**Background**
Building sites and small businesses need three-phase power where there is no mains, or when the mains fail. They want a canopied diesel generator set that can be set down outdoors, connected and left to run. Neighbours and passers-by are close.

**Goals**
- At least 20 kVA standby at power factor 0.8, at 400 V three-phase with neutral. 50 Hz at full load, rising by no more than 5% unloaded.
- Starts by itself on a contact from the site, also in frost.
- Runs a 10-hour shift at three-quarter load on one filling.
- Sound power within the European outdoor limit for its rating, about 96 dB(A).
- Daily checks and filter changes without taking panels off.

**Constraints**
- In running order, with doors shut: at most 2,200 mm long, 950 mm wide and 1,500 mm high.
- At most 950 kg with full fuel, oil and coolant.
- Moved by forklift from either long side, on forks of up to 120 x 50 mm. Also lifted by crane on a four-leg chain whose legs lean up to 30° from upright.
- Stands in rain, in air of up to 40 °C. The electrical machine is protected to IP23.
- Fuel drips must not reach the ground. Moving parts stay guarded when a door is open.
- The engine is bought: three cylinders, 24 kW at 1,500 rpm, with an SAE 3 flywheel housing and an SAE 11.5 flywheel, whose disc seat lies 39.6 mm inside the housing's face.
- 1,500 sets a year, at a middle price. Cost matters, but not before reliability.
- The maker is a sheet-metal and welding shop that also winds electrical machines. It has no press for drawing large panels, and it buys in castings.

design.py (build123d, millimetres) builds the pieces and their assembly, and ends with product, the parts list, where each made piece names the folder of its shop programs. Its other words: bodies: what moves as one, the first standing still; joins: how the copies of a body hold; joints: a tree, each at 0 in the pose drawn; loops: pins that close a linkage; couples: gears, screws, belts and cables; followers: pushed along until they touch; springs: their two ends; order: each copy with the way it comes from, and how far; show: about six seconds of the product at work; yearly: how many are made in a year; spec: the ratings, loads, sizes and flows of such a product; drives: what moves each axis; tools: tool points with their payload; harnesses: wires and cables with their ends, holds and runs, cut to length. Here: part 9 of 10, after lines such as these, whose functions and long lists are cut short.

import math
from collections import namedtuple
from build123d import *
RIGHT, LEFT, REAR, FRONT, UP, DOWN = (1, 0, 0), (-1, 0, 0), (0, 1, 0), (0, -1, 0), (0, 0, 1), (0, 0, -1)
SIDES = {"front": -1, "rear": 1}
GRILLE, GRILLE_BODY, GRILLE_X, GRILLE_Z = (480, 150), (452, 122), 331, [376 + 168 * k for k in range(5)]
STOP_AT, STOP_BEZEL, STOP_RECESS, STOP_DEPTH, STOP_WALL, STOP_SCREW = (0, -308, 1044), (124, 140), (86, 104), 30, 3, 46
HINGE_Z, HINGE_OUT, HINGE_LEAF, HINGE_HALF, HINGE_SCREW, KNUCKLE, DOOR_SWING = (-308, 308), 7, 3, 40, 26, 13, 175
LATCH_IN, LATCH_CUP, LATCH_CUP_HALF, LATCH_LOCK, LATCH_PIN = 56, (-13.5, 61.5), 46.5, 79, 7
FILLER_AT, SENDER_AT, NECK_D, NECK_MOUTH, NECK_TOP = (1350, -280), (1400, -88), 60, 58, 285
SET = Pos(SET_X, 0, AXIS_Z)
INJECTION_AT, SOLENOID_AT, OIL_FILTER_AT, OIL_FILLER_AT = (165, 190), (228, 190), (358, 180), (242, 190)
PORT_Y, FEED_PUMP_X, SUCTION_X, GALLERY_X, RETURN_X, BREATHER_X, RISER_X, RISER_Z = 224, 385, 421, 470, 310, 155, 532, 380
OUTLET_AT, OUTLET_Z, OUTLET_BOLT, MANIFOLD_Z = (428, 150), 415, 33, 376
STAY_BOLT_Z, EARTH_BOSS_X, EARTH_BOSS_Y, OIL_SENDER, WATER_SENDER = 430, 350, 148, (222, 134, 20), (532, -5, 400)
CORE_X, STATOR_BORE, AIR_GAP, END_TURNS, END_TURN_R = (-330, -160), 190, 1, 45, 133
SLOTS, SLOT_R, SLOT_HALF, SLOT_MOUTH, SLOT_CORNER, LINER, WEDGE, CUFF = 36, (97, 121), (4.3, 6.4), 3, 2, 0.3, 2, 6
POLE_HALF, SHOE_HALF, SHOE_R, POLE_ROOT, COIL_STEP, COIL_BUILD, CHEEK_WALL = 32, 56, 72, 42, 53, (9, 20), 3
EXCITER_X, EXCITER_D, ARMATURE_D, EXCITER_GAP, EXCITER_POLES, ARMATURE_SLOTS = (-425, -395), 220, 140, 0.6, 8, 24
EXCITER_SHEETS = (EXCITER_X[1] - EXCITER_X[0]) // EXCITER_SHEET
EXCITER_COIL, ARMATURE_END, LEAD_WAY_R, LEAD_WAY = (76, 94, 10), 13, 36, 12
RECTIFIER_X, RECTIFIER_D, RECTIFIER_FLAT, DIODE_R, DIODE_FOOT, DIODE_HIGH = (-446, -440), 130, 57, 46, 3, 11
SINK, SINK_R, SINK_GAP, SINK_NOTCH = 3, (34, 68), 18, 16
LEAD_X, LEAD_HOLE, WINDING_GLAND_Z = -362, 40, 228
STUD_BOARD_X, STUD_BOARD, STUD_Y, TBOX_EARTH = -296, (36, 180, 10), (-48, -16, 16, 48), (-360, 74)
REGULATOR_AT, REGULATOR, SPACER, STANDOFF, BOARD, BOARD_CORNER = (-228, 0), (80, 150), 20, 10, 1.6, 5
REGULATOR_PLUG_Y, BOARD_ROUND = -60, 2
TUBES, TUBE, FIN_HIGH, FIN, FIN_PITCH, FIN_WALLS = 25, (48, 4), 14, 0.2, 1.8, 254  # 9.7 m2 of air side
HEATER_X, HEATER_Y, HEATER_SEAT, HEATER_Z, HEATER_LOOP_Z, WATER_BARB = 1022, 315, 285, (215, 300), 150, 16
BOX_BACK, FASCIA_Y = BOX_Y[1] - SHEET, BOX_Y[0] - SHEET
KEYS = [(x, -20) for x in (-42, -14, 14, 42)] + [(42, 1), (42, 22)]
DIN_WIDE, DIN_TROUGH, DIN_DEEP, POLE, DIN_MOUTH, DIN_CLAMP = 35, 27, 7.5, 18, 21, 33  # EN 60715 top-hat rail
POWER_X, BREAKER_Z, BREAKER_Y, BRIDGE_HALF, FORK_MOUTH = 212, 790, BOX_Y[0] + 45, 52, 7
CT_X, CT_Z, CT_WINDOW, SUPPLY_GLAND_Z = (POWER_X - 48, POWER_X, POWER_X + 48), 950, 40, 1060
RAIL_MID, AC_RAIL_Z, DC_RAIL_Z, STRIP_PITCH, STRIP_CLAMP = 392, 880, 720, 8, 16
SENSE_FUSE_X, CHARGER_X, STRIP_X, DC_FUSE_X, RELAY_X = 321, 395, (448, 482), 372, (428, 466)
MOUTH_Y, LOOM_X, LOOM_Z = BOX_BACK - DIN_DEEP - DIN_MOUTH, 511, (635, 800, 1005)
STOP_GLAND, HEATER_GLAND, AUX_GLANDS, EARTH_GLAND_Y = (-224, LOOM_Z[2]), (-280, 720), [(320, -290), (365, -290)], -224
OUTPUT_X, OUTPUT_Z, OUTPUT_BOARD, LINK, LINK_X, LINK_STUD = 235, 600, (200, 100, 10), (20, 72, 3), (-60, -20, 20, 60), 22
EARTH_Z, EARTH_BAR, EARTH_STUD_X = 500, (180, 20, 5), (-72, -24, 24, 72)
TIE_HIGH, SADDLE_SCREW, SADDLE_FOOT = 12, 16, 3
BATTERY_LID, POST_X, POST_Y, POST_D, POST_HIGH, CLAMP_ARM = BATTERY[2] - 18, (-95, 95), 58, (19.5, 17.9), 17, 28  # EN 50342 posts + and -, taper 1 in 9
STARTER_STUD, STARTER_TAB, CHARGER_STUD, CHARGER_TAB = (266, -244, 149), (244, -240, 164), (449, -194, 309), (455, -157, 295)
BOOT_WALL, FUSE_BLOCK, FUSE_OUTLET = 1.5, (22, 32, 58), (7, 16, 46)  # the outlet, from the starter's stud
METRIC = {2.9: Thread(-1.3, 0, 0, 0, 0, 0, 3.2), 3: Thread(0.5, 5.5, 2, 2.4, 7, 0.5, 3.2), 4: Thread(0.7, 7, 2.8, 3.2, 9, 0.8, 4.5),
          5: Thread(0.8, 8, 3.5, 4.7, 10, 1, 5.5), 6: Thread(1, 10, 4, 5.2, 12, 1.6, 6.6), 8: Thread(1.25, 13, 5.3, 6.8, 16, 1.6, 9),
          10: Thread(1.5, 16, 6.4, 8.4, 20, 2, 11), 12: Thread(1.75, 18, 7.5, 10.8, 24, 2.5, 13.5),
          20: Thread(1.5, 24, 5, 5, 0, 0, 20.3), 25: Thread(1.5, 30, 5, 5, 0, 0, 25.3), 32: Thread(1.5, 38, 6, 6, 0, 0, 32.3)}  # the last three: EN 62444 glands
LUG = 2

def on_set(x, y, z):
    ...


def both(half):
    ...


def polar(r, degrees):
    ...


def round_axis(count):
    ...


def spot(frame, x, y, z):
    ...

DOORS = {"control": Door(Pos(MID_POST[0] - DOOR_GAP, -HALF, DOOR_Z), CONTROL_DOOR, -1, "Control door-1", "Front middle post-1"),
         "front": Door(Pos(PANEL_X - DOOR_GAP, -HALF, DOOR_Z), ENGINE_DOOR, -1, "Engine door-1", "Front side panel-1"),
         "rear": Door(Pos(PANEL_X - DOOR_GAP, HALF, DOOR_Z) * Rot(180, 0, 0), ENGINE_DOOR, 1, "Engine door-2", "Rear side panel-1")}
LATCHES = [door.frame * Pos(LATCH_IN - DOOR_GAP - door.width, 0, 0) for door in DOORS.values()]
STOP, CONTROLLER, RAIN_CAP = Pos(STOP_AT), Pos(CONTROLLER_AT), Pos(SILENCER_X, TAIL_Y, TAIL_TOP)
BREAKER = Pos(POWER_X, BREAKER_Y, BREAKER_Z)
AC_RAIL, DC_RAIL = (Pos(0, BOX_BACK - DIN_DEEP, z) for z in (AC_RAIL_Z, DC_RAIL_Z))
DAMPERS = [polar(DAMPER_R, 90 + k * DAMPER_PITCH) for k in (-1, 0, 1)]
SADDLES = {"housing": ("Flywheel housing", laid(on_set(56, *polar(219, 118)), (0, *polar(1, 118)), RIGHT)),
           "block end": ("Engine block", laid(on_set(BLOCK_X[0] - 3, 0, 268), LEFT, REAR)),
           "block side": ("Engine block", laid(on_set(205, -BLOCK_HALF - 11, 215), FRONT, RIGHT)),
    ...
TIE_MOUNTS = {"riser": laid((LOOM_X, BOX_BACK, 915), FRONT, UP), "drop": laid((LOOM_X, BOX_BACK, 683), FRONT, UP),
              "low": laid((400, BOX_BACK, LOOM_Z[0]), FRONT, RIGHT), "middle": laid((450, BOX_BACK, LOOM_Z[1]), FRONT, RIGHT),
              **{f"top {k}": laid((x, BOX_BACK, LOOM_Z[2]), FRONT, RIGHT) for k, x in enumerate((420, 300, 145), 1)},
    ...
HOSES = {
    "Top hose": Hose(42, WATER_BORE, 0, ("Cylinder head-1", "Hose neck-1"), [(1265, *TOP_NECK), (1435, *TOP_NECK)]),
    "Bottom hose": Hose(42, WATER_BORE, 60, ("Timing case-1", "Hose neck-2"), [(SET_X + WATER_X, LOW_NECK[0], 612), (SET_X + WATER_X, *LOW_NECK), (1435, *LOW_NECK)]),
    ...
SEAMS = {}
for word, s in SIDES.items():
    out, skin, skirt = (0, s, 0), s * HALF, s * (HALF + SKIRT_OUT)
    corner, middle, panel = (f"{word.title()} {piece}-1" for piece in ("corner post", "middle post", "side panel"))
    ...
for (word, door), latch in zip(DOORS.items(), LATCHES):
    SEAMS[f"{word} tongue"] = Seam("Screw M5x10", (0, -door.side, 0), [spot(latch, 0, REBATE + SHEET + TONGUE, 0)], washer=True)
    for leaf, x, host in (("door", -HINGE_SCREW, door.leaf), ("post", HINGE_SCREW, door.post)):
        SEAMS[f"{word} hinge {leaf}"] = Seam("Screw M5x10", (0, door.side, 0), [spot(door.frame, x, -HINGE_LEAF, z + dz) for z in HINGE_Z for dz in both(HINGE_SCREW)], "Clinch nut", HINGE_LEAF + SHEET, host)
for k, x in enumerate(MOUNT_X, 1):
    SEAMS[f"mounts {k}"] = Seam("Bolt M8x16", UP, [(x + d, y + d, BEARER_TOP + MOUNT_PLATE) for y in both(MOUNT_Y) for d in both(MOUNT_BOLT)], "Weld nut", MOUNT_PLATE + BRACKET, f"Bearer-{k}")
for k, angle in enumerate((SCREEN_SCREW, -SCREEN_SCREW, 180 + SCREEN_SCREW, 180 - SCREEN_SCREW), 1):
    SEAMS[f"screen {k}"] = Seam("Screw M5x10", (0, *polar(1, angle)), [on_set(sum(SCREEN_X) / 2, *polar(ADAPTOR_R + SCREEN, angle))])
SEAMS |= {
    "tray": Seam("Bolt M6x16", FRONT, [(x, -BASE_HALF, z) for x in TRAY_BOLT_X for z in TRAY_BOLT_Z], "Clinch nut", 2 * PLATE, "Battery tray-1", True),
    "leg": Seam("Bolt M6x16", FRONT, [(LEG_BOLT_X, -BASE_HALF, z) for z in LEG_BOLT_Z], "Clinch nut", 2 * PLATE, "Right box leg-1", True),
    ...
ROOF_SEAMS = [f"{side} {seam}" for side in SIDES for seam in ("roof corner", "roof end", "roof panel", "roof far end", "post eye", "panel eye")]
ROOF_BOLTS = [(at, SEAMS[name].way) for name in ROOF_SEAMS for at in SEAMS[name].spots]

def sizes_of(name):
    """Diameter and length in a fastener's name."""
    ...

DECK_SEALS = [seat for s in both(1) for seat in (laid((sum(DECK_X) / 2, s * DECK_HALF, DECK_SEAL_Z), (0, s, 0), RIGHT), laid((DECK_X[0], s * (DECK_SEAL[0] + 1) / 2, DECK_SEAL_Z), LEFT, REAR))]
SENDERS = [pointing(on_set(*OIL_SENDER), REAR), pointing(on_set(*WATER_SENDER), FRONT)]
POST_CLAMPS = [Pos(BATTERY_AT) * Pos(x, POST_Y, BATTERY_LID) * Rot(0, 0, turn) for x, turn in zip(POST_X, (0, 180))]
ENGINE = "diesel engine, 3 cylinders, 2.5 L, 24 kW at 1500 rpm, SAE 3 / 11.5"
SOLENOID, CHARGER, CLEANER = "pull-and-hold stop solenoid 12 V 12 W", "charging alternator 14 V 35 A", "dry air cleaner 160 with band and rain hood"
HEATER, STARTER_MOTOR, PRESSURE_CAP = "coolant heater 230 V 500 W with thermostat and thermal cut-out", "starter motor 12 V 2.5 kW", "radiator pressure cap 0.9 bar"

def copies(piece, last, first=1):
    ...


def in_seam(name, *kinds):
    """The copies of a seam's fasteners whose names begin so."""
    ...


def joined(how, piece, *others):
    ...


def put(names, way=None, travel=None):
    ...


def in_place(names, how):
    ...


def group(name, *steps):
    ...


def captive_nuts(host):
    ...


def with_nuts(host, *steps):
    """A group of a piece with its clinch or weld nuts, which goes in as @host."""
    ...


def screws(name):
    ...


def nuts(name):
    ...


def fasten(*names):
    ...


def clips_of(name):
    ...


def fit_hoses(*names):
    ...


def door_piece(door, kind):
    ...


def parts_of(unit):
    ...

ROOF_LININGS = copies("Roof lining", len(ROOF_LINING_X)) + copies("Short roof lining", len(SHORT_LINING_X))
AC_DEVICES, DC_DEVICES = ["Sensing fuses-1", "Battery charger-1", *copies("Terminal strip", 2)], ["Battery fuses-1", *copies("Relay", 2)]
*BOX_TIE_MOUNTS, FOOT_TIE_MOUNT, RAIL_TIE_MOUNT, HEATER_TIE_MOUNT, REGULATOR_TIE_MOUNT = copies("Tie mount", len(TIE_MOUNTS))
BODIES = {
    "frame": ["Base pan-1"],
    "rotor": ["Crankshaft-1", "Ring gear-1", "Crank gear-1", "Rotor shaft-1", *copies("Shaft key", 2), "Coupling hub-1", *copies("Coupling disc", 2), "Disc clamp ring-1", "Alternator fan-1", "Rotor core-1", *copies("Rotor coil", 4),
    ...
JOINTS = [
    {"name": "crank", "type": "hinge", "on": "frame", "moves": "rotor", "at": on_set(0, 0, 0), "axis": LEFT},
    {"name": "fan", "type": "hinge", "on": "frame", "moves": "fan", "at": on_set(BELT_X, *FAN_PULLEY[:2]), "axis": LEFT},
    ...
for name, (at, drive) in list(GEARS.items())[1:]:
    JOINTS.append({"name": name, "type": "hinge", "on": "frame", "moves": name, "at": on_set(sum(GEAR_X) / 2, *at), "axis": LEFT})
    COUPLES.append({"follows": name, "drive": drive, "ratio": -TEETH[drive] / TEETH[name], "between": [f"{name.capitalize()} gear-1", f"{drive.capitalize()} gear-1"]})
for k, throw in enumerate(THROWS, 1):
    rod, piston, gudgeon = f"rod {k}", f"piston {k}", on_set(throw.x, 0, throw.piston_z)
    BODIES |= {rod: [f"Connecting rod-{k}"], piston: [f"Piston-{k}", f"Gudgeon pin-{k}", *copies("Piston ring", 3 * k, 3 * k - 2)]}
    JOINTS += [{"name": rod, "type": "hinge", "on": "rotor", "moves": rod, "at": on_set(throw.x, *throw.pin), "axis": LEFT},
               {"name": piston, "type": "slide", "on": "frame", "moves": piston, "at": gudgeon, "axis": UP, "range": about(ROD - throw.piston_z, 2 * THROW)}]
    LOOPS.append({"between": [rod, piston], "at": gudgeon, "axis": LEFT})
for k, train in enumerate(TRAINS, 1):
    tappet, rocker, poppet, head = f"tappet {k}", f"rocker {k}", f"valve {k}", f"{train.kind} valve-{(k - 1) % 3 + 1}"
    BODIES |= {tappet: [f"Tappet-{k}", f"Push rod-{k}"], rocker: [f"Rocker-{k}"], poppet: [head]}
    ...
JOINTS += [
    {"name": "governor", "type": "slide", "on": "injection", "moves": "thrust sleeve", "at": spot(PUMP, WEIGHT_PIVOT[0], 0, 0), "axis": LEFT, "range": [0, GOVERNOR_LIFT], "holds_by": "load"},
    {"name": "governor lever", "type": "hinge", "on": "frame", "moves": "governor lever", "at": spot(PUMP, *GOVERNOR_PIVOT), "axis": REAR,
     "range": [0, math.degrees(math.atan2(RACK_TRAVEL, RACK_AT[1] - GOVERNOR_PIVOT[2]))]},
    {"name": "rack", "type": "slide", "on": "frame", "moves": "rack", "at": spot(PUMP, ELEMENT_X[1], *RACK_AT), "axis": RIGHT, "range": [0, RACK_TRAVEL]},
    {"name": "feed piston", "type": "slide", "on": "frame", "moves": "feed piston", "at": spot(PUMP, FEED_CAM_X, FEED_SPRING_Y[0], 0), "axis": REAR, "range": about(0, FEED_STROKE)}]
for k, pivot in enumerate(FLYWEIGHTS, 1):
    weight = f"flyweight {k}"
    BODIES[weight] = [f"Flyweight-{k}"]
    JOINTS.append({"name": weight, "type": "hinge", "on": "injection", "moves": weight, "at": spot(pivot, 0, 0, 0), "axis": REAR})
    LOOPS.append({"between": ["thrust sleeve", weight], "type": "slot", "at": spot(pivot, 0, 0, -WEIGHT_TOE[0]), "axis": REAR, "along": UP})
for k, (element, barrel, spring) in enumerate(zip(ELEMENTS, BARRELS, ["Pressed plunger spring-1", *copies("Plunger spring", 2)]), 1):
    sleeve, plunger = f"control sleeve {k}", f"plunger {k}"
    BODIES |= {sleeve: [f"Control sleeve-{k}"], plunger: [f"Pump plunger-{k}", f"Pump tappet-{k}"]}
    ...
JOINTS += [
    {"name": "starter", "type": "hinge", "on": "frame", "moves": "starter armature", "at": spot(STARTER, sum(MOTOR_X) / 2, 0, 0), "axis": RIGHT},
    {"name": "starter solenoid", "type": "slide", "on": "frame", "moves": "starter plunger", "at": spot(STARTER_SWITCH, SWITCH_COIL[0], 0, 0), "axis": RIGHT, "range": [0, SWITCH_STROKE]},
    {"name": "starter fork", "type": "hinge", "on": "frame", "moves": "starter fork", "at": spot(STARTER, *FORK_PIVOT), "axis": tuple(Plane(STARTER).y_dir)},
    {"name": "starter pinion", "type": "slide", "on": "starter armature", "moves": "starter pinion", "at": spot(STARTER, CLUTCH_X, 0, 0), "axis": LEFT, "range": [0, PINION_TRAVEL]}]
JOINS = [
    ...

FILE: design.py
    *joined("glue", "Exciter stator-1", *copies("Exciter coil", EXCITER_POLES)),
    *joined("glue", "Exciter rotor-1", "Exciter winding-1", "Rectifier spacer-1"),
    # Self-adhesive foam
    *joined("glue", "Roof-1", *ROOF_LININGS),
    *joined("glue", "Deck-1", *copies("Tank pad", 2), *copies("Deck seal", 4)),
    *joined("glue", "Tank well-1", *copies("Tank buffer", 2), *copies("End buffer", 4, 3)), *[[f"End buffer-{k}", f"Tank stop-{k}", "glue"] for k in (1, 2)],
    *joined("weld", "Fuel tank-1", *copies("Tank neck", 2), *copies("Tank boss", 3)),
    *joined("glue", "Window gasket-1", "Control door-1", "Window pane-1"),
    ["End lining-1", "End panel-1", "glue"], ["Far lining-1", "Far end panel-1", "glue"], ["Baffle lining-1", "Inlet baffle-1", "glue"],
    ["Side lining-1", "Front side panel-1", "glue"], ["Side lining-2", "Rear side panel-1", "glue"], ["Bulkhead seal-1", "Bulkhead-1", "glue"],
    ["Tank seal-1", "Radiator top tank-1", "glue"], ["Tank seal-2", "Radiator bottom tank-1", "glue"],
    *joined("snap", "Inlet panel-1", *copies("Inlet grille", len(GRILLE_Z))),
    *joined("snap", "Gland plate-1", "Cable grommet-1", *copies("Small grommet", 2)),
    *joined("press", "Cooling fan-1", *copies("Hub sleeve", 4)),
    ["Plus boot-1", "Plus clamp-1", "press"], ["Stud boot-1", "Charging alternator-1", "press"],
    *joined("snap", "Relay rail-1", *AC_DEVICES),
    *joined("snap", "Relay rail-2", *DC_DEVICES),
    *joined("snap", "Breaker rail-1", "Breaker-1"),
    *joined("glue", "Control box-1", *BOX_TIE_MOUNTS, HEATER_TIE_MOUNT),
    [REGULATOR_TIE_MOUNT, "Terminal box-1", "glue"], [FOOT_TIE_MOUNT, "Engine foot-1", "glue"], [RAIL_TIE_MOUNT, "Radiator rail-1", "glue"],
    *joined("clamp", "Battery-1", "Plus clamp-1", "Minus clamp-1"),
    *[join for name, run in HOSES.items() for join in joined("press", f"{name}-1", *run.ends) + joined("clamp", f"{name}-1", *clips_of(name))],  # stretched over barbs, then clipped
    *joined("clamp", "Overflow hose-1", *copies("P-clip", 3)),
    *joined("clamp", "Exhaust wrap-1", *copies("Wrap clip", 2)),
    *joined("clamp", "Silencer inlet-1", "Exhaust clamp-1"), *joined("clamp", "Link pipe-1", "Exhaust clamp-1"),
    *joined("clamp", "Tail pipe-1", "Rain cap collar-1"),
    *joined("solder", "Controller board-1", "Display-1"),
]
HANG = {}
for k, (word, door) in enumerate(DOORS.items(), 1):
    out, inward, upright = (0, door.side, 0), (0, -door.side, 0), (0, 0, -door.side)
    foam, latch_nuts = [door_piece(door, "seal"), door_piece(door, "lining")], copies("Nut M5", 4 * k, 4 * k - 3)
    window = ["Window gasket-1", "Window pane-1"] * (word == "control")
    leaf, cam, handle = (f"{word} {part}" for part in ("door", "latch", "handle"))
    BODIES |= {leaf: [door.leaf, *foam, *window, *latch_nuts, f"Latch dish-{k}", f"Lock cap-{k}", *copies("Hinge door leaf", 2 * k, 2 * k - 1), *in_seam(f"{word} hinge door", "Screw", "Clinch")],
               cam: [f"Latch spindle-{k}", f"Latch tongue-{k}", *in_seam(f"{word} tongue", "Screw", "Washer")], handle: [f"Latch handle-{k}"]}
    JOINTS += [
        {"name": leaf, "type": "hinge", "on": "frame", "moves": leaf, "at": spot(door.frame, 0, -HINGE_OUT, 0), "axis": upright, "range": [0, DOOR_SWING], "after": {handle: 90, cam: 90}, "holds_by": "hand"},
        {"name": cam, "type": "hinge", "on": leaf, "moves": cam, "at": spot(LATCHES[k - 1], 0, 0, 0), "axis": inward, "range": [0, 90], "after": {handle: 90}, "holds_by": [f"Latch spindle-{k}", f"Latch dish-{k}"]},
        {"name": handle, "type": "hinge", "on": cam, "moves": handle, "at": spot(LATCHES[k - 1], 0, LATCH_PIN, 0), "axis": (0, 0, door.side), "range": [0, 90], "holds_by": "hand"}]
    JOINS += joined("glue", door.leaf, *foam)
    HANG[word] = [
        with_nuts(door.leaf, put([f"{part}-{k}" for part in ("Latch dish", "Latch spindle", "Latch handle", "Lock cap")], out, 60), put(latch_nuts, inward, 12), put(foam, inward, 40), *[put(name, out, 10) for name in window]),
        put(f"@{door.leaf}", out, 80),
        *[put([f"Hinge post leaf-{n}", f"Hinge door leaf-{n}"], out, 20) for n in (2 * k - 1, 2 * k)], *fasten(f"{word} hinge door", f"{word} hinge post"),
        put(f"Latch tongue-{k}", inward, 20), *fasten(f"{word} tongue")]

BUILD_BASE = [
    put("Base pan-1"), with_nuts("Bearer-2"), put("@Bearer-2", LEFT, 1300), with_nuts("Bearer-1"), put("@Bearer-1", LEFT, 600),
    put("Left box leg-1", UP, 200), put("Base far plate-1", RIGHT, 60),
    put("Tank well-1", DOWN, 40), put("Well boss-1", REAR, 30), put(copies("Fork pocket", 2), DOWN, 60), put(copies("Pocket tie", 4), LEFT, 180),
    put(copies("Arch packer", 2), REAR, 60), put(copies("Arch packer", 4, 3), FRONT, 60), *captive_nuts("Base pan-1"),
    with_nuts("Tank stop-1"), put("@Tank stop-1", REAR, 60), with_nuts("Tank stop-2"), put("@Tank stop-2", FRONT, 60), *fasten("front tank stop", "rear tank stop"),
    with_nuts("Base end plate-1"), put("@Base end plate-1", LEFT, 60), *fasten("front end plate", "rear end plate", "site earth", "base earth"),
    with_nuts("Battery tray-1"), put("@Battery tray-1") | {"path": [[0, 60, 0], [0, 0, 150]]}, *fasten("tray", "tray feet"),
    with_nuts("Right box leg-1"), put("@Right box leg-1") | {"path": [[0, 60, 0], [0, 0, 150]]}, *fasten("leg"),
    put("Gland plate-1", REAR, 20), *fasten("gland plate"), put(["Cable grommet-1", *copies("Small grommet", 2)], REAR, 20),
    put(copies("Tank buffer", 2)[:1], REAR, 40), put("Tank buffer-2", FRONT, 40),
    put(copies("End buffer", 2), RIGHT, 40), put(copies("End buffer", 4, 3), LEFT, 40),
    group("tank", put("Fuel tank-1"), put(copies("Tank neck", 2) + copies("Tank boss", 3), UP, 20), put(copies("Port seal", 3), UP, 30)), put("@tank", UP, 260),
    put(["Fuel cap-1", "Level sender-1", *copies("Tank union", 2), "Tank drain-1"], UP, 260), put("Drain cap-1", UP, 12), put("Drain plug-2", REAR, 20),
    *[put([f"Mount {part}-{k}" for part in ("plate", "rubber", "cap")], UP, 100) for k in (1, 2, 3, 4)], *fasten("mounts 1", "mounts 2"),
    with_nuts("Heater bracket-1", put(["Coolant heater-1", "Heater head-1"], REAR, 20), *fasten("heater")), put("@Heater bracket-1", UP, 200), *fasten("heater bracket"),
]
BUILD_ALTERNATOR = [
    group("wound stator", put("Stator core-1"), put(copies("Slot liner", SLOTS), RIGHT, 200), in_place("Stator winding-1", "wound"), put(copies("Slot wedge", SLOTS), RIGHT, 240)),
    group("wound poles", put("Rotor core-1"), put(copies("Damper bar", 4 * len(DAMPERS)), RIGHT, 190), put(copies("Damper plate", 4), RIGHT, 10), put(copies("Damper plate", 8, 5), LEFT, 10),
          put(copies("Pole cheek", 4), RIGHT, 10), put(copies("Pole cheek", 8, 5), LEFT, 10), *[in_place(coil, "wound") for coil in copies("Rotor coil", 4)], put(copies("Coil wedge", 4), RIGHT, 180)),
    group("armature", put("Exciter rotor-1"), in_place("Exciter winding-1", "wound")),
    group("exciter field", put("Exciter stator-1"), *[put(sheet, RIGHT, 10) for sheet in copies("Exciter stator", EXCITER_SHEETS, 2)], in_place(copies("Exciter coil", EXCITER_POLES), "wound")),
    group("main rotor", put("Rotor shaft-1"), put("Shaft key-2", UP, 20), put("@wound poles", LEFT, 380), put("Exciter key-1", UP, 20), put("@armature", LEFT, 130), put("Rectifier spacer-1", LEFT, 90),
          put("Rectifier disc-1", LEFT, 70), put("Exciter circlip-1", LEFT, 70), put(copies("Diode heat sink", 2), LEFT, 60), put(copies("Diode module", 2), LEFT, 60), *fasten("diodes"),
          put(["Bearing inner ring-1", "Bearing outer ring-1"], LEFT, 40), put("Circlip-1", LEFT, 10),
          put("Shaft key-1", UP, 20), put("Alternator fan-1", RIGHT, 130), put("Coupling hub-1", RIGHT, 70),
          put("Coupling disc-1", RIGHT, 20), put("Coupling disc-2", RIGHT, 20), put("Disc clamp ring-1", RIGHT, 20), *fasten("hub")),
    group("end shield", put("End bracket-1"), put("Bearing O-ring-1", RIGHT, 110), put("@exciter field", RIGHT, 60), put("End cover-1", LEFT, 30), *fasten("end cover")),
    group("winding terminals", put("Stud board-1"), *fasten("winding studs")),
    with_nuts("Terminal box-1", put(copies("Standoff", 4), DOWN, 15), put("Lead grommet-1", UP, 130), *fasten("winding gland", "frame earth")),
    group("alternator", put("Stator frame-1"), put("Frame flange-1", RIGHT, 30), put("Frame end ring-1", LEFT, 30), put("Alternator foot-1", DOWN, 120), put([*copies("Box saddle", 2), "Frame lug-1"], UP, 80),
          put("@wound stator", RIGHT, 320), put("Adaptor-1", RIGHT, 30), *fasten("frame"), put("Inlet ring-1", RIGHT, 110), *fasten("inlet ring"),
          put("@main rotor", RIGHT, 540), put("@end shield", LEFT, 130), *fasten("end bracket"),
          put("@Terminal box-1", UP, 80), *fasten("terminal box"), put(copies("Board spacer", 2), UP, 130), put("@winding terminals", UP, 130), *fasten("stud board"),
          put(REGULATOR_TIE_MOUNT, UP, 70), put("Regulator board-1", UP, 130), *fasten("regulator")),
]
BUILD_POWER_UNIT = [
    group("radiator", put("Radiator bottom tank-1"), put(copies("Radiator tube", TUBES), UP, 20), put(copies("Radiator fin", TUBES + 1), RIGHT, 70), put("Radiator top tank-1", UP, 20),
          put("Radiator side-1", FRONT, 20), put("Radiator side-2", REAR, 20), put([*copies("Hose neck", 2), "Drain boss-1", "Stay boss-1"], LEFT, 20), put("Filler neck-1", UP, 20),
          put("Overflow nipple-1", FRONT, 20)),
    *[group(f"{word} foot", put(f"Engine foot-{k}"), put(copies("Foot gusset", 2 * k, 2 * k - 1), (0, s, 0), 130), put(f"Radiator rail-{k}", (0, s, 0), 130),
            put(copies("Rail sleeve", 4 * k, 4 * k - 3), UP, 130)) for k, (word, s) in enumerate(SIDES.items(), 1)],
    with_nuts("Guard floor-1"), with_nuts("Fan shroud-1", put("@Guard floor-1", DOWN, 50)),
    *[group(f"{word} guard", put(f"{word.title()} fan guard-1"), put(f"{word.title()} guard back-1", DOWN, 420), *captive_nuts(f"{word.title()} guard back-1")) for word in SIDES],
    group("pulley guard", put("Pulley guard-1"), put("Pulley guard back-1", LEFT, 20)),
    group("fan", put("Cooling fan-1"), put(copies("Hub sleeve", 4), LEFT, 10)),
    group("charger", put(["Charging alternator-1", "Charging pulley-1"]), put("Guard shutter-1", RIGHT, 50), *fasten("shutter")),
    *[with_nuts(stay) for stay in copies("Shield stay", 3)],
    with_nuts("Shield cheek-1", put("Heat shield-1", REAR, 150), *fasten("shield cheek")),
    group("long bellows", put("Long bellows-1"), put("Bellows ring-1", LEFT, 20), put("Bellows ring-2", RIGHT, 20)),
    group("downpipe", put("Exhaust flange-1"), put("Exhaust pipe-1", UP, 20), put("@long bellows", RIGHT, 20), put("Link pipe-1", RIGHT, 20)),
    group("cleaner mount", put("Cleaner bracket-1"), put(copies("Cleaner gusset", 2), RIGHT, 70), put(copies("Shelf gusset", 2), LEFT, 120)),
    group("cleaner", put(["Air cleaner-1", "Cleaner cover-1", "Air element-1", "Hood clip-1", "Dust valve clip-1"]), put("Wing nut-1", REAR, 20), put("@cleaner mount", DOWN, 30), *fasten("cleaner")),
    group("power unit", put(parts_of(ENGINE)), put("@alternator", LEFT, 80), *fasten("housing", "discs"),
          put("Air screen-1", REAR, 220), put("Air screen-2", FRONT, 220), *fasten("screen 1", "screen 2", "screen 3", "screen 4"),
          put("@front foot", FRONT, 120), put("@rear foot", REAR, 120), *fasten("front engine foot", "rear engine foot"), put("Oil filter-1", DOWN, 30),
          put("Oil drain valve-1", REAR, 20), put("Drain cap-2", REAR, 12),
          put(FOOT_TIE_MOUNT, FRONT, 140), put(RAIL_TIE_MOUNT) | {"path": [[0, 10, 0], [300, 0, 0]]},
          put(parts_of(STARTER_MOTOR)) | {"path": [[36, 0, 0], [0, -140, 0]]}, *fasten("starter", "engine earth"),
          *[step for k, name in enumerate(SADDLES, 1) for step in (put(f"Tie saddle-{k}", SEAMS[f"{name} saddle"].way, 130), *fasten(f"{name} saddle"))],
          put(parts_of(SOLENOID), REAR, 140), *fasten("solenoid"),
          put("@charger", FRONT, 160), *fasten("charger"), *fit_hoses("Bypass hose"), in_place("Fan belt-1", "wound"),
          put("@fan", RIGHT, 30), put("Hub plate-1", RIGHT, 60), *fasten("fan"),
          put("Radiator bearer-1", UP, 50), *fasten("radiator bearer"), put("Top hose-1", RIGHT, 60), *[put(clip, RIGHT, 190) for clip in clips_of("Top hose")],
          put("@Fan shroud-1", RIGHT, 150), put("@radiator", RIGHT, 150),
          put("Radiator foot plate-1", FRONT, 60), put("Radiator foot plate-2", REAR, 60), put("Radiator stay-1", UP, 160),
          put(copies("P-clip", 3), FRONT, 60), *fasten("front radiator foot", "rear radiator foot", "front shroud", "rear shroud", "stay head", "stay tank"),
          put(parts_of(PRESSURE_CAP), UP, 40), put("Drain plug-1", LEFT, 20), *fit_hoses("Bottom hose"), put("@pulley guard", DOWN, 160), *fasten("pulley guard"),
          put("@front guard", FRONT, 300), put("Gate cover-1") | {"path": [[0, 10, 27], [0, 440, 0]]}, *fasten("gate"),
          put("@rear guard", REAR, 450), *fasten("front guard", "rear guard", "front guard floor", "rear guard floor"),
          put("@cleaner", UP, 320), *fasten("cleaner bracket"), *fit_hoses("Intake hose", "Breather hose")),
    put("@power unit", UP, 900), *fasten("alternator mounts", "engine mounts"),
    group("filter mount", put("Filter bracket-1"), put(copies("Filter gusset", 2), FRONT, 70), put("Fuel filter head-1", REAR, 20), *fasten("filter head")),
    put("@filter mount", REAR, 140), *fasten("filter bracket"), put("Fuel filter-1", DOWN, 20),
    *fit_hoses("Suction hose", "Return hose", "Filter inlet hose", "Filter outlet hose", "Heater hose", "Riser hose"),
    *[put(f"@{stay}", UP, 120) for stay in copies("Shield stay", 3)], *fasten("shield stays"),
    put("Exhaust gasket-1", UP, 160), put("@downpipe", UP, 160),
    *[put(f"Flange spacer-{k}") | {"path": [[0, math.copysign(2, at[1] - OUTLET_AT[1]), 20], [0, 0, 300]]} for k, at in enumerate(SEAMS["exhaust"].spots, 1)], *fasten("exhaust"),
    in_place("Exhaust wrap-1", "wound"), put(copies("Wrap clip", 2)) | {"along": "Exhaust wrap-1"},
    put("@Shield cheek-1", REAR, 150), *fasten("shield 1", "shield 2", "shield 3"),
    *[put(name) | {"path": [[0, 0, 120], [0, -240, 0]]} for name in ("Battery-1", "Battery strap-1")], *fasten("strap"),
    put(["Plus clamp-1", "Minus clamp-1"]) | {"path": [[0, 0, 25], [0, -240, 0]]}, put("Feed fuses-1") | {"path": [[22, 0, 0], [0, -200, 0]]},
]
BUILD_CONTROLS = [
    group("display board", put("Controller board-1"), put("Display-1", FRONT, 20)),
    group("controller", put("Controller case-1"), put(copies("Controller key", len(KEYS)), REAR, 40), put("@display board", REAR, 40), put("Controller cover-1", REAR, 30), *fasten("controller cover")),
    with_nuts("Fascia-1", put("@controller", FRONT, 50), *fasten("controller")),
    with_nuts("Breaker bridge-1"),
    group("output terminals", put("Output board-1"), *screws("output studs"), nuts("output studs")[0], put(copies("Output link", 4), FRONT, 40), nuts("output studs")[1]),
    with_nuts("Control box-1", *fasten("stop gland"), put(BOX_TIE_MOUNTS[:-2], FRONT, 150), put(BOX_TIE_MOUNTS[-2:]) | {"path": [[40, 0, 0], [0, -150, 0]]},
              put(HEATER_TIE_MOUNT) | {"path": [[-40, 0, 0], [0, -150, 0]]}, *fasten("heater gland"),
              put(copies("Relay rail", 2), FRONT, 150), *fasten("relay rail"), put("@Breaker bridge-1", FRONT, 150), *fasten("bridge"), put("Breaker rail-1", FRONT, 70), *fasten("breaker rail"),
              put(AC_DEVICES + DC_DEVICES, FRONT, 150), put(["Breaker-1", "Breaker toggle-1"], FRONT, 70),
              put(copies("Current transformer", 3), FRONT, 150), *fasten("transformers"), put(copies("Board spacer", 4, 3), FRONT, 150), put("@output terminals", FRONT, 150), *fasten("output board"),
              put("Earth bar-1", FRONT, 150), *fasten("earth studs", "supply gland", "load gland", "loom gland", "floor glands")),
    put("@Control box-1", FRONT, 260), *fasten("left box side", "right box side"),
    put("Plus boot-1") | {"path": [[0, 0, 32], [0, -240, 0]]}, put("Stud boot-1") | {"path": [[-20, 0, 0], [0, -240, 0]]},
    put("Terminal lid-1", UP, 30), *fasten("front lid", "rear lid"), put("@Fascia-1", FRONT, 60), *fasten("fascia"), put("Terminal cover-1", FRONT, 30), *fasten("terminal cover"),
]
BUILD_CANOPY = [
    put(copies("Tank seal", 2), RIGHT, 30), with_nuts("Bulkhead-1", put("Bulkhead seal-1", LEFT, 40), put("Recovery bottle-1", LEFT, 40), *fasten("bottle")),
    put("@Bulkhead-1") | {"path": [[0, 0, 8], [520, 0, 0]]}, *fit_hoses("Overflow hose"),
    group("deck", put("Deck-1"), put(copies("Deck drain", 2), DOWN, 20), put(copies("Tank pad", 2), DOWN, 20), *[put(f"Deck seal-{k}", Plane(seat).z_dir, 20) for k, seat in enumerate(DECK_SEALS, 1)]),
    put("@deck") | {"path": [[15, 0, 200], [450, 0, 0]]}, *fasten("deck"),
    *[step for k in (1, 2) for step in (group(f"arch {k}", put(f"Arch beam-{k}"), put(f"Arch upright-{k}", FRONT, 20), put(f"Arch upright-{k + 2}", REAR, 20)), put(f"@arch {k}", UP, 1150))],
    *[steps[0] for steps in HANG.values()],
    group("front wall", put("Front middle post-1"), put(["Short header-1", "Short sill-1", "Long header-1", "Long sill-1"], FRONT, 40), put(["Front corner post-1"], LEFT, 40), put("Front side panel-1", RIGHT, 40),
          *captive_nuts("Front corner post-1"), *captive_nuts("Front middle post-1"), *captive_nuts("Front side panel-1"), put("Side lining-1", REAR, 60), *HANG["control"][1:], *HANG["front"][1:]),
    group("rear wall", put("Rear middle post-1"), put(["Long header-2", "Long sill-2"], REAR, 40), put("Rear side panel-1", RIGHT, 40),
          *captive_nuts("Rear middle post-1"), *captive_nuts("Rear side panel-1"), put("Side lining-2", FRONT, 60), *HANG["rear"][1:]),
    with_nuts("Rear corner post-1"),
    put("@front wall", FRONT, 250), put("@rear wall", REAR, 100), put("@Rear corner post-1", REAR, 100),
    *fasten(*[f"{side} {seam}" for side in SIDES for seam in ("corner foot", "corner end foot", "post foot", "jamb foot", "panel foot", "bulkhead")]),
    with_nuts("Front silencer post-1"), put("@Front silencer post-1", REAR, 60), with_nuts("Rear silencer post-1"), put("@Rear silencer post-1", FRONT, 60), *fasten("front hanger", "rear hanger"),
    group("silencer", put("Silencer shell-1"), put("First baffle-1", REAR, 330), put("Second baffle-1", FRONT, 210), put("Silencer inlet-1", LEFT, 40), put("Tail pipe-1", UP, 60),
          put("Silencer end-1", REAR, 50), put("Silencer end-2", FRONT, 50), put("Exhaust clamp-1", LEFT, 40)),
    put("@silencer", RIGHT, 360), *fasten("front silencer", "rear silencer"),
    put("Stop pocket-1", LEFT, 50), *fasten("stop pocket"), put(["Stop switch-1", "Stop button-1"], LEFT, 60), put("Stop contacts-1", RIGHT, 20),
    group("end wall", put("End panel-1"), put("End lining-1", RIGHT, 40)), put("@end wall", LEFT, 50), *fasten("front end panel", "rear end panel"),
    with_nuts("Roof-1", put(copies("Roof bow", 2), DOWN, 60), put(ROOF_LININGS, DOWN, 60), put("Filler gasket-1", UP, 10), put("Filler cover-1", UP, 10), *fasten("hatch")),
    put("@Roof-1", UP, 130), put(copies("Lifting eye", 4), UP, 60),
    *[put(f"Roof shim-{k}") | {"path": [[0, 0, -40], list(Vector(way) * 60)]} for k, (_, way) in enumerate(ROOF_BOLTS, 1)], *fasten(*ROOF_SEAMS),
    with_nuts("Far end panel-1", put("Far lining-1", LEFT, 40)), put("@Far end panel-1", RIGHT, 60), *fasten("front far panel", "rear far panel"),
    group("inlet wall", put("Inlet panel-1"), put("Inlet baffle-1", FRONT, 40), put("Baffle lining-1", UP, 880), put(copies("Inlet grille", len(GRILLE_Z)), REAR, 30)),
    put("@inlet wall", REAR, 200), *fasten("inlet corner", "inlet post"),
    put(["Rain cap collar-1", "Rain flap-1"], UP, 40),
]


# ================================================================ Wiring
# 400 V, 32 A: star winding, alternator studs, conduit, current transformers, breaker, output studs. Neutral, alternator, box and base meet at the earth bar.
# Excitation: a 70 V auxiliary winding feeds the regulator, which senses one phase and gives the exciter field 39 V, 2.2 A; armature and six diodes give the poles 19 A.
# 12 V, 60 Ah battery: starter (2.5 kW). A block on the starter's stud fuses the charging lead (50 A) and the control box's feed (30 A) at their source.
# That feed goes to the fuses for controller (6 A), charger (6 A), run relay (10 A) and start relay (25 A).
# The run relay feeds the solenoid's hold coil; the start relay feeds its pull coil and the starter's switch.
# The stop button lies in the supply of both relay coils. Oil, coolant and level senders go to the controller, which also excites the 35 A charging alternator.
# The site brings its load cable to the lower output studs, 230 V fused at 6 A for charger and coolant heater (500 W) to the first strip, and a remote start contact to the second.

def wire_end(copy, by, at, out, **words):
    return {"on": copy, "by": by, "at": tuple(at), "out": tuple(out), **words}


def lead(copy, frame, at, out, by="lead", **words):
    """A wire's end, given in the frame of its piece."""
    return wire_end(copy, by, spot(frame, *at), Vector(spot(frame, *out)) - frame.position, **words)


def on_stud(name, k, out, layer=0):
    """A ring lug on a seam's k-th stud, under its terminal nut."""
    seam = SEAMS[name]
    d, away = sizes_of(seam.screw)[0], -Vector(seam.way)
    return wire_end(in_seam(name, "Stud")[k], f"ring M{d:g}", Vector(seam.spots[k]) + away * (seam.grip + METRIC[d].nut + seam.bar + layer * LUG / 2), out, row=tuple(away))


def on_device(copy, rail, x, z, pitch=POLE, poles=(1, 2, 3, 4), count=4):
    """Ferrules in the upper or lower terminals of a device on a rail."""
    pins = {str(k): spot(rail, x + (k - (count + 1) / 2) * pitch, -DIN_MOUTH, z - math.copysign(4, z)) for k in poles}
    return wire_end(copy, "ferrule", sum(map(Vector, pins.values()), Vector()) / len(pins), UP if z > 0 else DOWN, row=RIGHT, pins=pins)


def in_gland(name, k=0):
    seam = SEAMS[name]
    return {"by": in_seam(name, seam.screw)[k], "at": tuple(Vector(seam.spots[k]) + Vector(seam.way) * 8), "along": seam.way}


def tied(name, bundle):
    """A tie round a bundle of this diameter, on the mount or saddle of that name."""
    piece, seats = ("Tie mount", TIE_MOUNTS) if name in TIE_MOUNTS else ("Tie saddle", {key: seat for key, (_, seat) in SADDLES.items()})
    return {"tie": f"{piece}-{list(seats).index(name) + 1}", "at": spot(seats[name], 0, 0, TIE_HIGH + bundle / 2), "along": tuple(Plane(seats[name]).x_dir)}


def tied_to(copy, at, along):
    return {"tie": copy, "at": at, "along": along}


def breakout(at, along):
    return {"at": at, "along": along}


def dressed(start, *via, **words):
    """A run that is bent by hand along its points, and cut to suit them."""
    return {"via": [start, 0, *via], "dressed": True, **words}


def harness(name, after, ends, runs, wires, holds=None):
    return {"name": name, "after": after, "ends": ends, "holds": holds or {}, "runs": runs, "wires": wires}


def jumper(name, after, start, via, finish, *wires):
    """A harness of one run; each wire is (net, pin at the start, pin at the finish, size, amps)."""
    return harness(name, after, {"a": start, "b": finish}, [dressed("a", *via, "b")], [[net, f"a.{a}", f"b.{b}", size, amps] for net, a, b, size, amps in wires])


def coil_link(piece, k, count, at, stand_off, size, amps):
    """The crossover from a pole's coil to the next one."""
    turns, (x, y, z), onward = round_axis(count), at, k % count + 1
    here, there, out = SET * turns[k - 1], SET * turns[onward - 1], (math.copysign(1, stand_off), 0, 0)
    return jumper(f"{piece} link {k}", f"{piece}-{count}", lead(f"{piece}-{k}", here, (x, -y, z), out), [spot(here, x + stand_off, -y, z), spot(there, x + stand_off, y, z)],
                  lead(f"{piece}-{onward}", there, (x, y, z), out), (f"{piece} {k}-{onward}", 1, 1, size, amps))


PHASES = {"L1": "brown", "L2": "black", "L3": "grey", "N": "blue"}
MAIN_WIRE = {net: (f"10 mm2 flex 600 V {colour}", 32 * (net != "N")) for net, colour in PHASES.items()}
EARTH_WIRE, FIELD_WIRE, EXCITER_WIRE = ("10 mm2 flex 600 V green-yellow", 0), ("2.5 mm2 PTFE white", 19), ("0.75 mm2 PTFE white", 2.2)
DIODE_FACE = RECTIFIER_X[0] - SINK - DIODE_HIGH
LOOP_X = DIODE_FACE - 15
POLE_END_X = [x + way * (CHEEK_WALL + build) for x, way, build in zip(CORE_X, both(1), COIL_BUILD)]
EXCITER_END_X = EXCITER_X[0] - CHEEK_WALL - EXCITER_COIL[2]

HARNESSES = [coil_link("Rotor coil", k, 4, (POLE_END_X[1], 22, 62), 12, *FIELD_WIRE) for k in (4, 1, 2)]
HARNESSES += [coil_link("Exciter coil", k, EXCITER_POLES, (EXCITER_END_X, 5, 86), -9, *EXCITER_WIRE) for k in range(1, EXCITER_POLES)]
for k, (net, coil, to_coil) in enumerate((("Field+", 4, []), ("Field-", 3, [on_set(-368, -28, -28)])), 1):
    module, pole = SET * round_axis(2)[k - 1], SET * round_axis(4)[coil - 1]
    HARNESSES += [
        jumper(f"Armature leads {k}", "Diode module-1", lead("Exciter winding-1", module, (EXCITER_X[0] - ARMATURE_END, 0, 63), LEFT, row=REAR, pitch=3),
               [spot(module, LOOP_X, 0, 65), spot(module, LOOP_X, 0, 48)], lead(f"Diode module-{k}", module, (DIODE_FACE, 0, 48), LEFT, "solder", row=REAR, pitch=6),
               *[(f"Armature {phase}", pin, pin, "1.5 mm2 PTFE white", 11) for pin, phase in enumerate("UVW", 1)]),
        jumper(f"Field lead {k}", "Diode module-1", lead(f"Diode module-{k}", module, (DIODE_FACE, 11, 40), LEFT, "solder"),
               [spot(module, LOOP_X + 3, 11, 40), spot(module, LOOP_X + 3, LEAD_WAY_R, 0), spot(module, -374, LEAD_WAY_R, 0), *to_coil, spot(pole, -360, 0, 47)],
               lead(f"Rotor coil-{coil}", pole, (POLE_END_X[0], 0, 47), LEFT), (net, 1, 1, *FIELD_WIRE))]

for k, ((net, colour), y, (x, root)) in enumerate(zip(PHASES.items(), STUD_Y, ((-357, -11), (-351, -4), (-351, 4), (-357, 11)))):
    pole_x, stud_x = POWER_X + (k - 1.5) * POLE, OUTPUT_X + LINK_X[k]
    HARNESSES += [
        jumper(f"Stator lead {net}", "Regulator board-1", lead("Stator winding-1", SET, (x, root, END_TURN_R), UP), [on_set(x, root, 202), on_set(-322, y - math.copysign(9, y), 203)],
               on_stud("winding studs", k, (*polar(-1, math.copysign(20, y)), 0)), (net, 1, 1, f"10 mm2 silicone {colour}", MAIN_WIRE[net][1])),
        jumper(f"Output lead {net}", "Earth bar-1", on_device("Breaker-1", BREAKER, 0, -45, poles=[k + 1]), [(pole_x, BREAKER_Y - DIN_MOUTH, 715), (stud_x, -250, 660)],
               on_stud("output studs", k, UP), (f"{net} out", k + 1, 1, *MAIN_WIRE[net]))]

HARNESSES += [
    harness("Regulator leads", "Regulator board-1",
            ends={"tap": lead("Stator winding-1", SET, (-365, 0, END_TURN_R), UP, row=REAR, pitch=2), "regulator": {"board": "Regulator board-1", "ref": "J1", "fitted_in_place": True},
                  **{f"coil {k}": lead(f"Exciter coil-{k}", SET * round_axis(EXCITER_POLES)[k - 1], (-387, 0, EXCITER_COIL[1]), UP) for k in (1, EXCITER_POLES)}},
            holds={"pair": breakout(on_set(-385, 3, 128), UP), "floor": breakout(on_set(-371, 0, 170), UP), "wall": tied("regulator", 6)},
            runs=[dressed("coil 1", "pair"), dressed("coil 8", on_set(-387, 77, 77), on_set(-387, 45, 105), on_set(-386, 8, 112), "pair"), dressed("pair", on_set(-372, 2, 145), "floor"),
                  dressed("tap", "floor"), dressed("floor", on_set(-373, -3, 190), on_set(-375, -80, 200), on_set(-350, -84, 228), "wall", cover="sleeve"),
                  dressed("wall", on_set(REGULATOR_AT[0], REGULATOR_PLUG_Y - 20, 232), on_set(REGULATOR_AT[0], REGULATOR_PLUG_Y, 226), "regulator", cover="sleeve")],
            wires=[["Z1", "tap.1", "regulator.1", "0.75 mm2 PTFE red", 2], ["Z2", "tap.2", "regulator.2", "0.75 mm2 PTFE red", 2],
                   ["F+", "coil 1.1", "regulator.3", *EXCITER_WIRE], ["F-", "coil 8.1", "regulator.4", *EXCITER_WIRE],
                   ["NEUTRAL", "tap.3", "regulator.6", "0.75 mm2 PTFE blue", 0.01], ["LINE", "tap.4", "regulator.8", "0.75 mm2 PTFE brown", 0.01]]),
    harness("Alternator cable", "@Control box-1",
            ends={**{f"stud {net}": on_stud("winding studs", k, (*polar(-1, -math.copysign(20, y)), 0), 1) for k, (net, y) in enumerate(zip(PHASES, STUD_Y))},
                  **{net: on_device("Breaker-1", BREAKER, 0, 45, poles=[k]) for k, net in enumerate(PHASES, 1)},
                  "frame": on_stud("frame earth", 0, RIGHT), "bar": on_stud("earth studs", 0, LEFT)},
            holds={"gather": breakout(on_set(-380, 0, WINDING_GLAND_Z), LEFT), "out": in_gland("winding gland"), "in": in_gland("supply gland"),
                   "spread": breakout((POWER_X, BOX_BACK - CT_WINDOW, 1028), DOWN), "side 1": tied("earth 1", 6.2), "side 2": tied("earth 2", 6.2)},
            runs=[*[dressed(f"stud {net}", on_set(-324, y + math.copysign(9, y), 206), on_set(-355, y / 3, 228), "gather") for net, y in zip(PHASES, STUD_Y)],
                  dressed("frame", on_set(-326, 76, 175), on_set(-326, 76, 245), on_set(-350, 15, 245), "gather"), dressed("gather", "out"),
                  {"via": ["out", 700, (170, 0, 665), (150, -20, 860), (200, -60, 1060), "in"], "cover": "grey conduit 18"}, dressed("in", (POWER_X, BOX_BACK - CT_WINDOW, SUPPLY_GLAND_Z), "spread"),
                  *[dressed("spread", (x, BOX_BACK - CT_WINDOW, CT_Z + 30), (x, BOX_BACK - CT_WINDOW, CT_Z - 30), (POWER_X + (k - 1.5) * POLE, BREAKER_Y - DIN_MOUTH, 875), net)
                    for k, (net, x) in enumerate(zip(PHASES, CT_X))],
                  dressed("spread", (236, -310, 990), (239, -313, 880), "N"), dressed("spread", (195, -290, 1005), (122, -280, 985), "side 1"), dressed("side 1", "side 2"),
                  dressed("side 2", (122, -280, 560), (122, -222, EARTH_Z), "bar")],
            wires=[*[[net, f"stud {net}.1", f"{net}.{k}", *MAIN_WIRE[net]] for k, net in enumerate(PHASES, 1)], ["PE", "frame.1", "bar.1", *EARTH_WIRE]]),
    jumper("Neutral link", "@Control box-1", on_stud("output studs", 3, (1, 0, -2), layer=1), [(316, -246, 556), (308, -219, 528)], on_stud("earth studs", 3, UP), ("N out>PE", 1, 1, *EARTH_WIRE)),
    harness("Base bond", "@Control box-1", ends={"bar": on_stud("earth studs", 1, DOWN), "leg": on_stud("base earth", 0, DOWN)}, holds={"floor": in_gland("floor glands")},
            runs=[dressed("bar", "floor"), dressed("floor", (211, EARTH_GLAND_Y, 325), (112, -240, 325), "leg")], wires=[["PE", "bar.1", "leg.1", *EARTH_WIRE]]),
    jumper("Sensing tap", "@Control box-1", on_device("Breaker-1", BREAKER * Pos(0, DIN_MOUTH - FORK_MOUTH, 0), 0, 45),
           [(POWER_X, -297, 862), (POWER_X, -255, 862), (270, -250, 850), (280, -245, 800), (SENSE_FUSE_X, MOUTH_Y, 800)], on_device("Sensing fuses-1", AC_RAIL, SENSE_FUSE_X, -41),
           *[(net, k, k, f"1.5 mm2 600 V {colour}", 0.1) for k, (net, colour) in enumerate(PHASES.items(), 1)]),
    jumper("Sensing leads", "@Control box-1", on_device("Sensing fuses-1", AC_RAIL, SENSE_FUSE_X, 41), [(SENSE_FUSE_X, MOUTH_Y, 970), (372, -255, 970), (378, -275, 929)],
           {"board": "Controller board-1", "ref": "J3"}, *[(f"V_{net}", k, 2 * k - 1, f"0.75 mm2 600 V {colour}", 0.1) for k, (net, colour) in enumerate(PHASES.items(), 1)]),
    harness("Transformer leads", "@Control box-1",
            ends={"controller": {"board": "Controller board-1", "ref": "J2"},
                  **{f"ct {k}": wire_end(f"Current transformer-{k}", "ferrule", (x, BOX_BACK - CT_WINDOW - 22, CT_Z), FRONT, row=UP, pitch=8) for k, x in enumerate(CT_X, 1)}},
            holds={f"y {k}": breakout((x + 18, -292, CT_Z), RIGHT) for k, x in enumerate(CT_X[1:], 2)},
            runs=[*[dressed(f"ct {k}", (x, -292, CT_Z), f"y {max(k, 2)}") for k, x in enumerate(CT_X, 1)], dressed("y 2", "y 3"), dressed("y 3", (298, -275, 948), (316, -275, 929), "controller")],
            wires=[[net, f"ct {k}.{pin}", f"controller.{2 * k + pin - 2}", f"1 mm2 {colour}", 3.2] for k in (1, 2, 3) for pin, net, colour in ((1, f"CT{k}", "white"), (2, "MID", "black"))]),
    harness("Site supply", "@Control box-1",
            ends={"strip": on_device("Terminal strip-1", AC_RAIL, STRIP_X[0], 24, STRIP_PITCH, (1, 2, 3)), "charger": on_device("Battery charger-1", AC_RAIL, CHARGER_X, 45, poles=(2, 3, 4)),
                  "heater": wire_end("Coolant heater-1", "lead", (HEATER_X - 28, HEATER_Y + 8, 225), LEFT, row=REAR, pitch=3)},
            holds={"tee": breakout((444, MOUTH_Y, 950), UP), "wall": tied("heater", 6), "gland": in_gland("heater gland"),
                   **{f"breather {k}": tied_to("Breather hose-1", on_set(BREATHER_X - 17, 178, z), UP) for k, z in ((1, 5), (2, -135))}},
            runs=[dressed("strip", "tee"), dressed("tee", (440, MOUTH_Y, 975), (404, MOUTH_Y, 975), "charger"), dressed("tee", (455, -262, 980), (531, HEATER_GLAND[0], 975), "wall"),
                  dressed("wall", (515, HEATER_GLAND[0], 770), (515, *HEATER_GLAND), "gland"),
                  *[{"via": via, "cover": "grey conduit 9"} for via in (
                      ["gland", 880, (625, -240, 670), (628, -30, 650), (632, 120, 618), (680, 197, 578), (780, 218, 550), (826, 200, 505), "breather 1"],
                      ["breather 1", 145, "breather 2"], ["breather 2", 325, (850, 185, 235), (925, 240, 225), (935, 320, 225), "heater"])]],
            wires=[[net, f"strip.{k}", f"{unit}.{k + shift}", f"1 mm2 {colour}", amps * (net != "PE")] for unit, shift, amps in (("charger", 1, 0.4), ("heater", 0, 2.2))
                   for k, (net, colour) in enumerate((("Site L", "brown"), ("Site N", "blue"), ("PE", "green-yellow")), 1)]),
    jumper("Battery plus", "Plus clamp-1", lead("Plus clamp-1", POST_CLAMPS[0], (CLAMP_ARM, 0, POST_HIGH - 1), FRONT, "ring M8", row=UP), [(880, -305, 345), (956, -315, 584)],
           lead("Starter-1", SET, STARTER_STUD, FRONT, "ring M8", row=RIGHT), ("BAT", 1, 1, "35 mm2 flex red", 35)),
    jumper("Battery minus", "Minus clamp-1", lead("Minus clamp-1", POST_CLAMPS[1], (CLAMP_ARM, 0, POST_HIGH - 1), RIGHT, "ring M8", row=UP), [(915, -195, 345), (915, -158, 455)],
           lead(in_seam("engine earth", "Bolt")[0], SET, (EARTH_BOSS_X, -EARTH_BOSS_Y, 20), LEFT, "ring M8", row=FRONT), ("GND", 1, 1, "35 mm2 flex black", 35)),
]

LOOM_Y = BOX_BACK - TIE_HIGH - 5
LOOM_ENDS = {
    "controller": {"board": "Controller board-1", "ref": "J1", "fitted_in_place": True},
    "stop": lead("Stop contacts-1", STOP, (54, 15, 0), REAR, "ferrule", row=UP, pitch=12, after="Stop contacts-1"),
    "strip top": on_device("Terminal strip-2", AC_RAIL, STRIP_X[1], 24, STRIP_PITCH, (1, 4)), "strip foot": on_device("Terminal strip-2", AC_RAIL, STRIP_X[1], -24, STRIP_PITCH, (1, 2, 3)),
    "charger": on_device("Battery charger-1", AC_RAIL, CHARGER_X, -45, poles=(2, 3)),
    "fuse line": on_device("Battery fuses-1", DC_RAIL, DC_FUSE_X, 41, poles=[2]), "fuses": on_device("Battery fuses-1", DC_RAIL, DC_FUSE_X, -41),
    **{f"{relay} {side}": on_device(f"Relay-{k}", DC_RAIL, x, z, poles=(1, 2), count=2) for k, (relay, x) in enumerate(zip(("run", "start"), RELAY_X), 1) for side, z in (("top", 42), ("foot", -42))},
    "feed": lead("Feed fuses-1", SET * Pos(STARTER_STUD), FUSE_OUTLET, REAR, "ferrule", row=RIGHT, pitch=10), "starter switch": lead("Starter-1", SET, STARTER_TAB, UP, "spade 6.3"),
    "block": lead(in_seam("engine earth", "Bolt")[0], SET, (EARTH_BOSS_X, -EARTH_BOSS_Y - LUG / 2, 20), UP, "ring M8", row=FRONT),
    "dynamo": lead("Charging alternator-1", SET, CHARGER_STUD, DOWN, "ring M6", row=LEFT), "dynamo field": lead("Charging alternator-1", SET, CHARGER_TAB, LEFT, "spade 6.3"),
    "oil": lead("Engine sender-1", SENDERS[0], (0, 0, 38), UP, "Superseal 2", row=UP), "coolant": lead("Engine sender-2", SENDERS[1], (0, 0, 38), UP, "Superseal 2", row=UP),
    "solenoid": lead("Solenoid boots-1", SET * Pos(*SOLENOID_AT, 282), (-42, 0, 15), LEFT, "spade 6.3", row=REAR, pitch=8),
    "level": wire_end("Level sender-1", "Superseal 2", (SENDER_AT[0] - 12, SENDER_AT[1], NECK_TOP + 13), LEFT, row=REAR),
}
LOOM_HOLDS = {
    "gland": in_gland("loom gland"), "stop gland": in_gland("stop gland"),
    **{name: tied(name, bundle) for name, bundle in (("riser", 11), ("drop", 11), ("low", 8), ("middle", 10), ("top 1", 10), ("top 2", 4), ("top 3", 4),
                                                    ("housing", 15), ("block end", 10), ("block side", 13), ("tappet cover", 12), ("flank", 8), ("deck", 6), ("head", 6), ("foot", 4), ("rail", 4))},
    "cross": breakout((LOOM_X, LOOM_Y - 6, LOOM_Z[1]), RIGHT), "over strip": breakout((LOOM_X, LOOM_Y, 955), UP), "behind": breakout((375, LOOM_Y, LOOM_Z[2]), RIGHT),
    **{f"mid {k}": breakout((x, LOOM_Y, LOOM_Z[1]), RIGHT) for k, x in enumerate((478, RELAY_X[0], CHARGER_X), 1)},
    **{f"low {k}": breakout((x, LOOM_Y, LOOM_Z[0]), RIGHT) for k, x in enumerate(RELAY_X, 1)},
    "bell": breakout((790, -112, 646), RIGHT), "at starter": breakout((950, -136, 652), RIGHT),
    "at earth": breakout((1025, -136, 668), RIGHT), "at dynamo": breakout((1100, -136, 680), RIGHT), "rear": breakout((806, 135, 695), REAR),
    "over earth": breakout(on_set(EARTH_BOSS_X, -138, 82), DOWN),
}
LOOM_RUNS = [
    dressed("gland", "cross"), dressed("cross", "riser"), dressed("riser", "over strip"), dressed("over strip", (482, MOUTH_Y, 950), "strip top"),
    dressed("over strip", (LOOM_X, LOOM_Y, LOOM_Z[2]), "top 1"), dressed("top 1", "behind"), dressed("behind", (350, -245, LOOM_Z[2]), "controller"),
    dressed("behind", "top 2"), dressed("top 2", "top 3"), dressed("top 3", "stop gland"), dressed("stop gland", (54, -224, LOOM_Z[2]), (54, -250, STOP_AT[2]), "stop", cover="sleeve"),
    dressed("cross", "mid 1"), dressed("mid 1", "strip foot"), dressed("mid 1", "start top"), dressed("mid 1", "middle"), dressed("middle", "mid 2"),
    dressed("mid 2", "run top"), dressed("mid 2", "mid 3"), dressed("mid 3", "charger"), dressed("mid 3", (363, MOUTH_Y, LOOM_Z[1]), "fuse line"),
    dressed("cross", "drop"), dressed("drop", (LOOM_X, LOOM_Y, LOOM_Z[0]), "low 2"), dressed("low 2", "start foot"), dressed("low 2", "low 1"), dressed("low 1", "run foot"),
    dressed("low 1", "low"), dressed("low", (DC_FUSE_X, MOUTH_Y, LOOM_Z[0]), "fuses"),
    *[{"via": via, "cover": "braid"} for via in (
        ["gland", 335, (625, -215, 790), (665, -125, 680), "housing"], ["housing", 46, "bell"], ["bell", 115, "block side"], ["block side", 57, "at starter"],
        ["at starter", 100, "feed"], ["at starter", 140, (940, -225, 655), "starter switch"], ["at starter", 80, "at earth"],
        ["at earth", 120, (1042, -134, 630), "flank"], ["flank", 44, "over earth"], ["over earth", 52, "block"],
        ["over earth", 150, (1075, -160, 490), "foot"], ["foot", 150, (1205, -165, 408), (1240, -144, 398), "rail"], ["rail", 150, (1322, -110, 305), "level"],
        ["at earth", 53, "tappet cover"], ["tappet cover", 26, "at dynamo"], ["at dynamo", 125, (1130, -185, 680), "dynamo"],
        ["at dynamo", 85, (1105, -158, 725), "dynamo field"], ["at dynamo", 85, (1132, -126, 700), "deck"], ["deck", 100, (1136, -124, 800), "head"], ["head", 120, (1222, -115, 825), "coolant"],
        ["bell", 150, (802, -75, 700), "block end"], ["block end", 140, "rear"], ["rear", 120, (820, 190, 730), "solenoid"],
        ["rear", 390, (824, 150, 620), (828, 140, 510), (875, 150, 475), (888, 215, 460), (912, 218, 455), "oil"])],
]
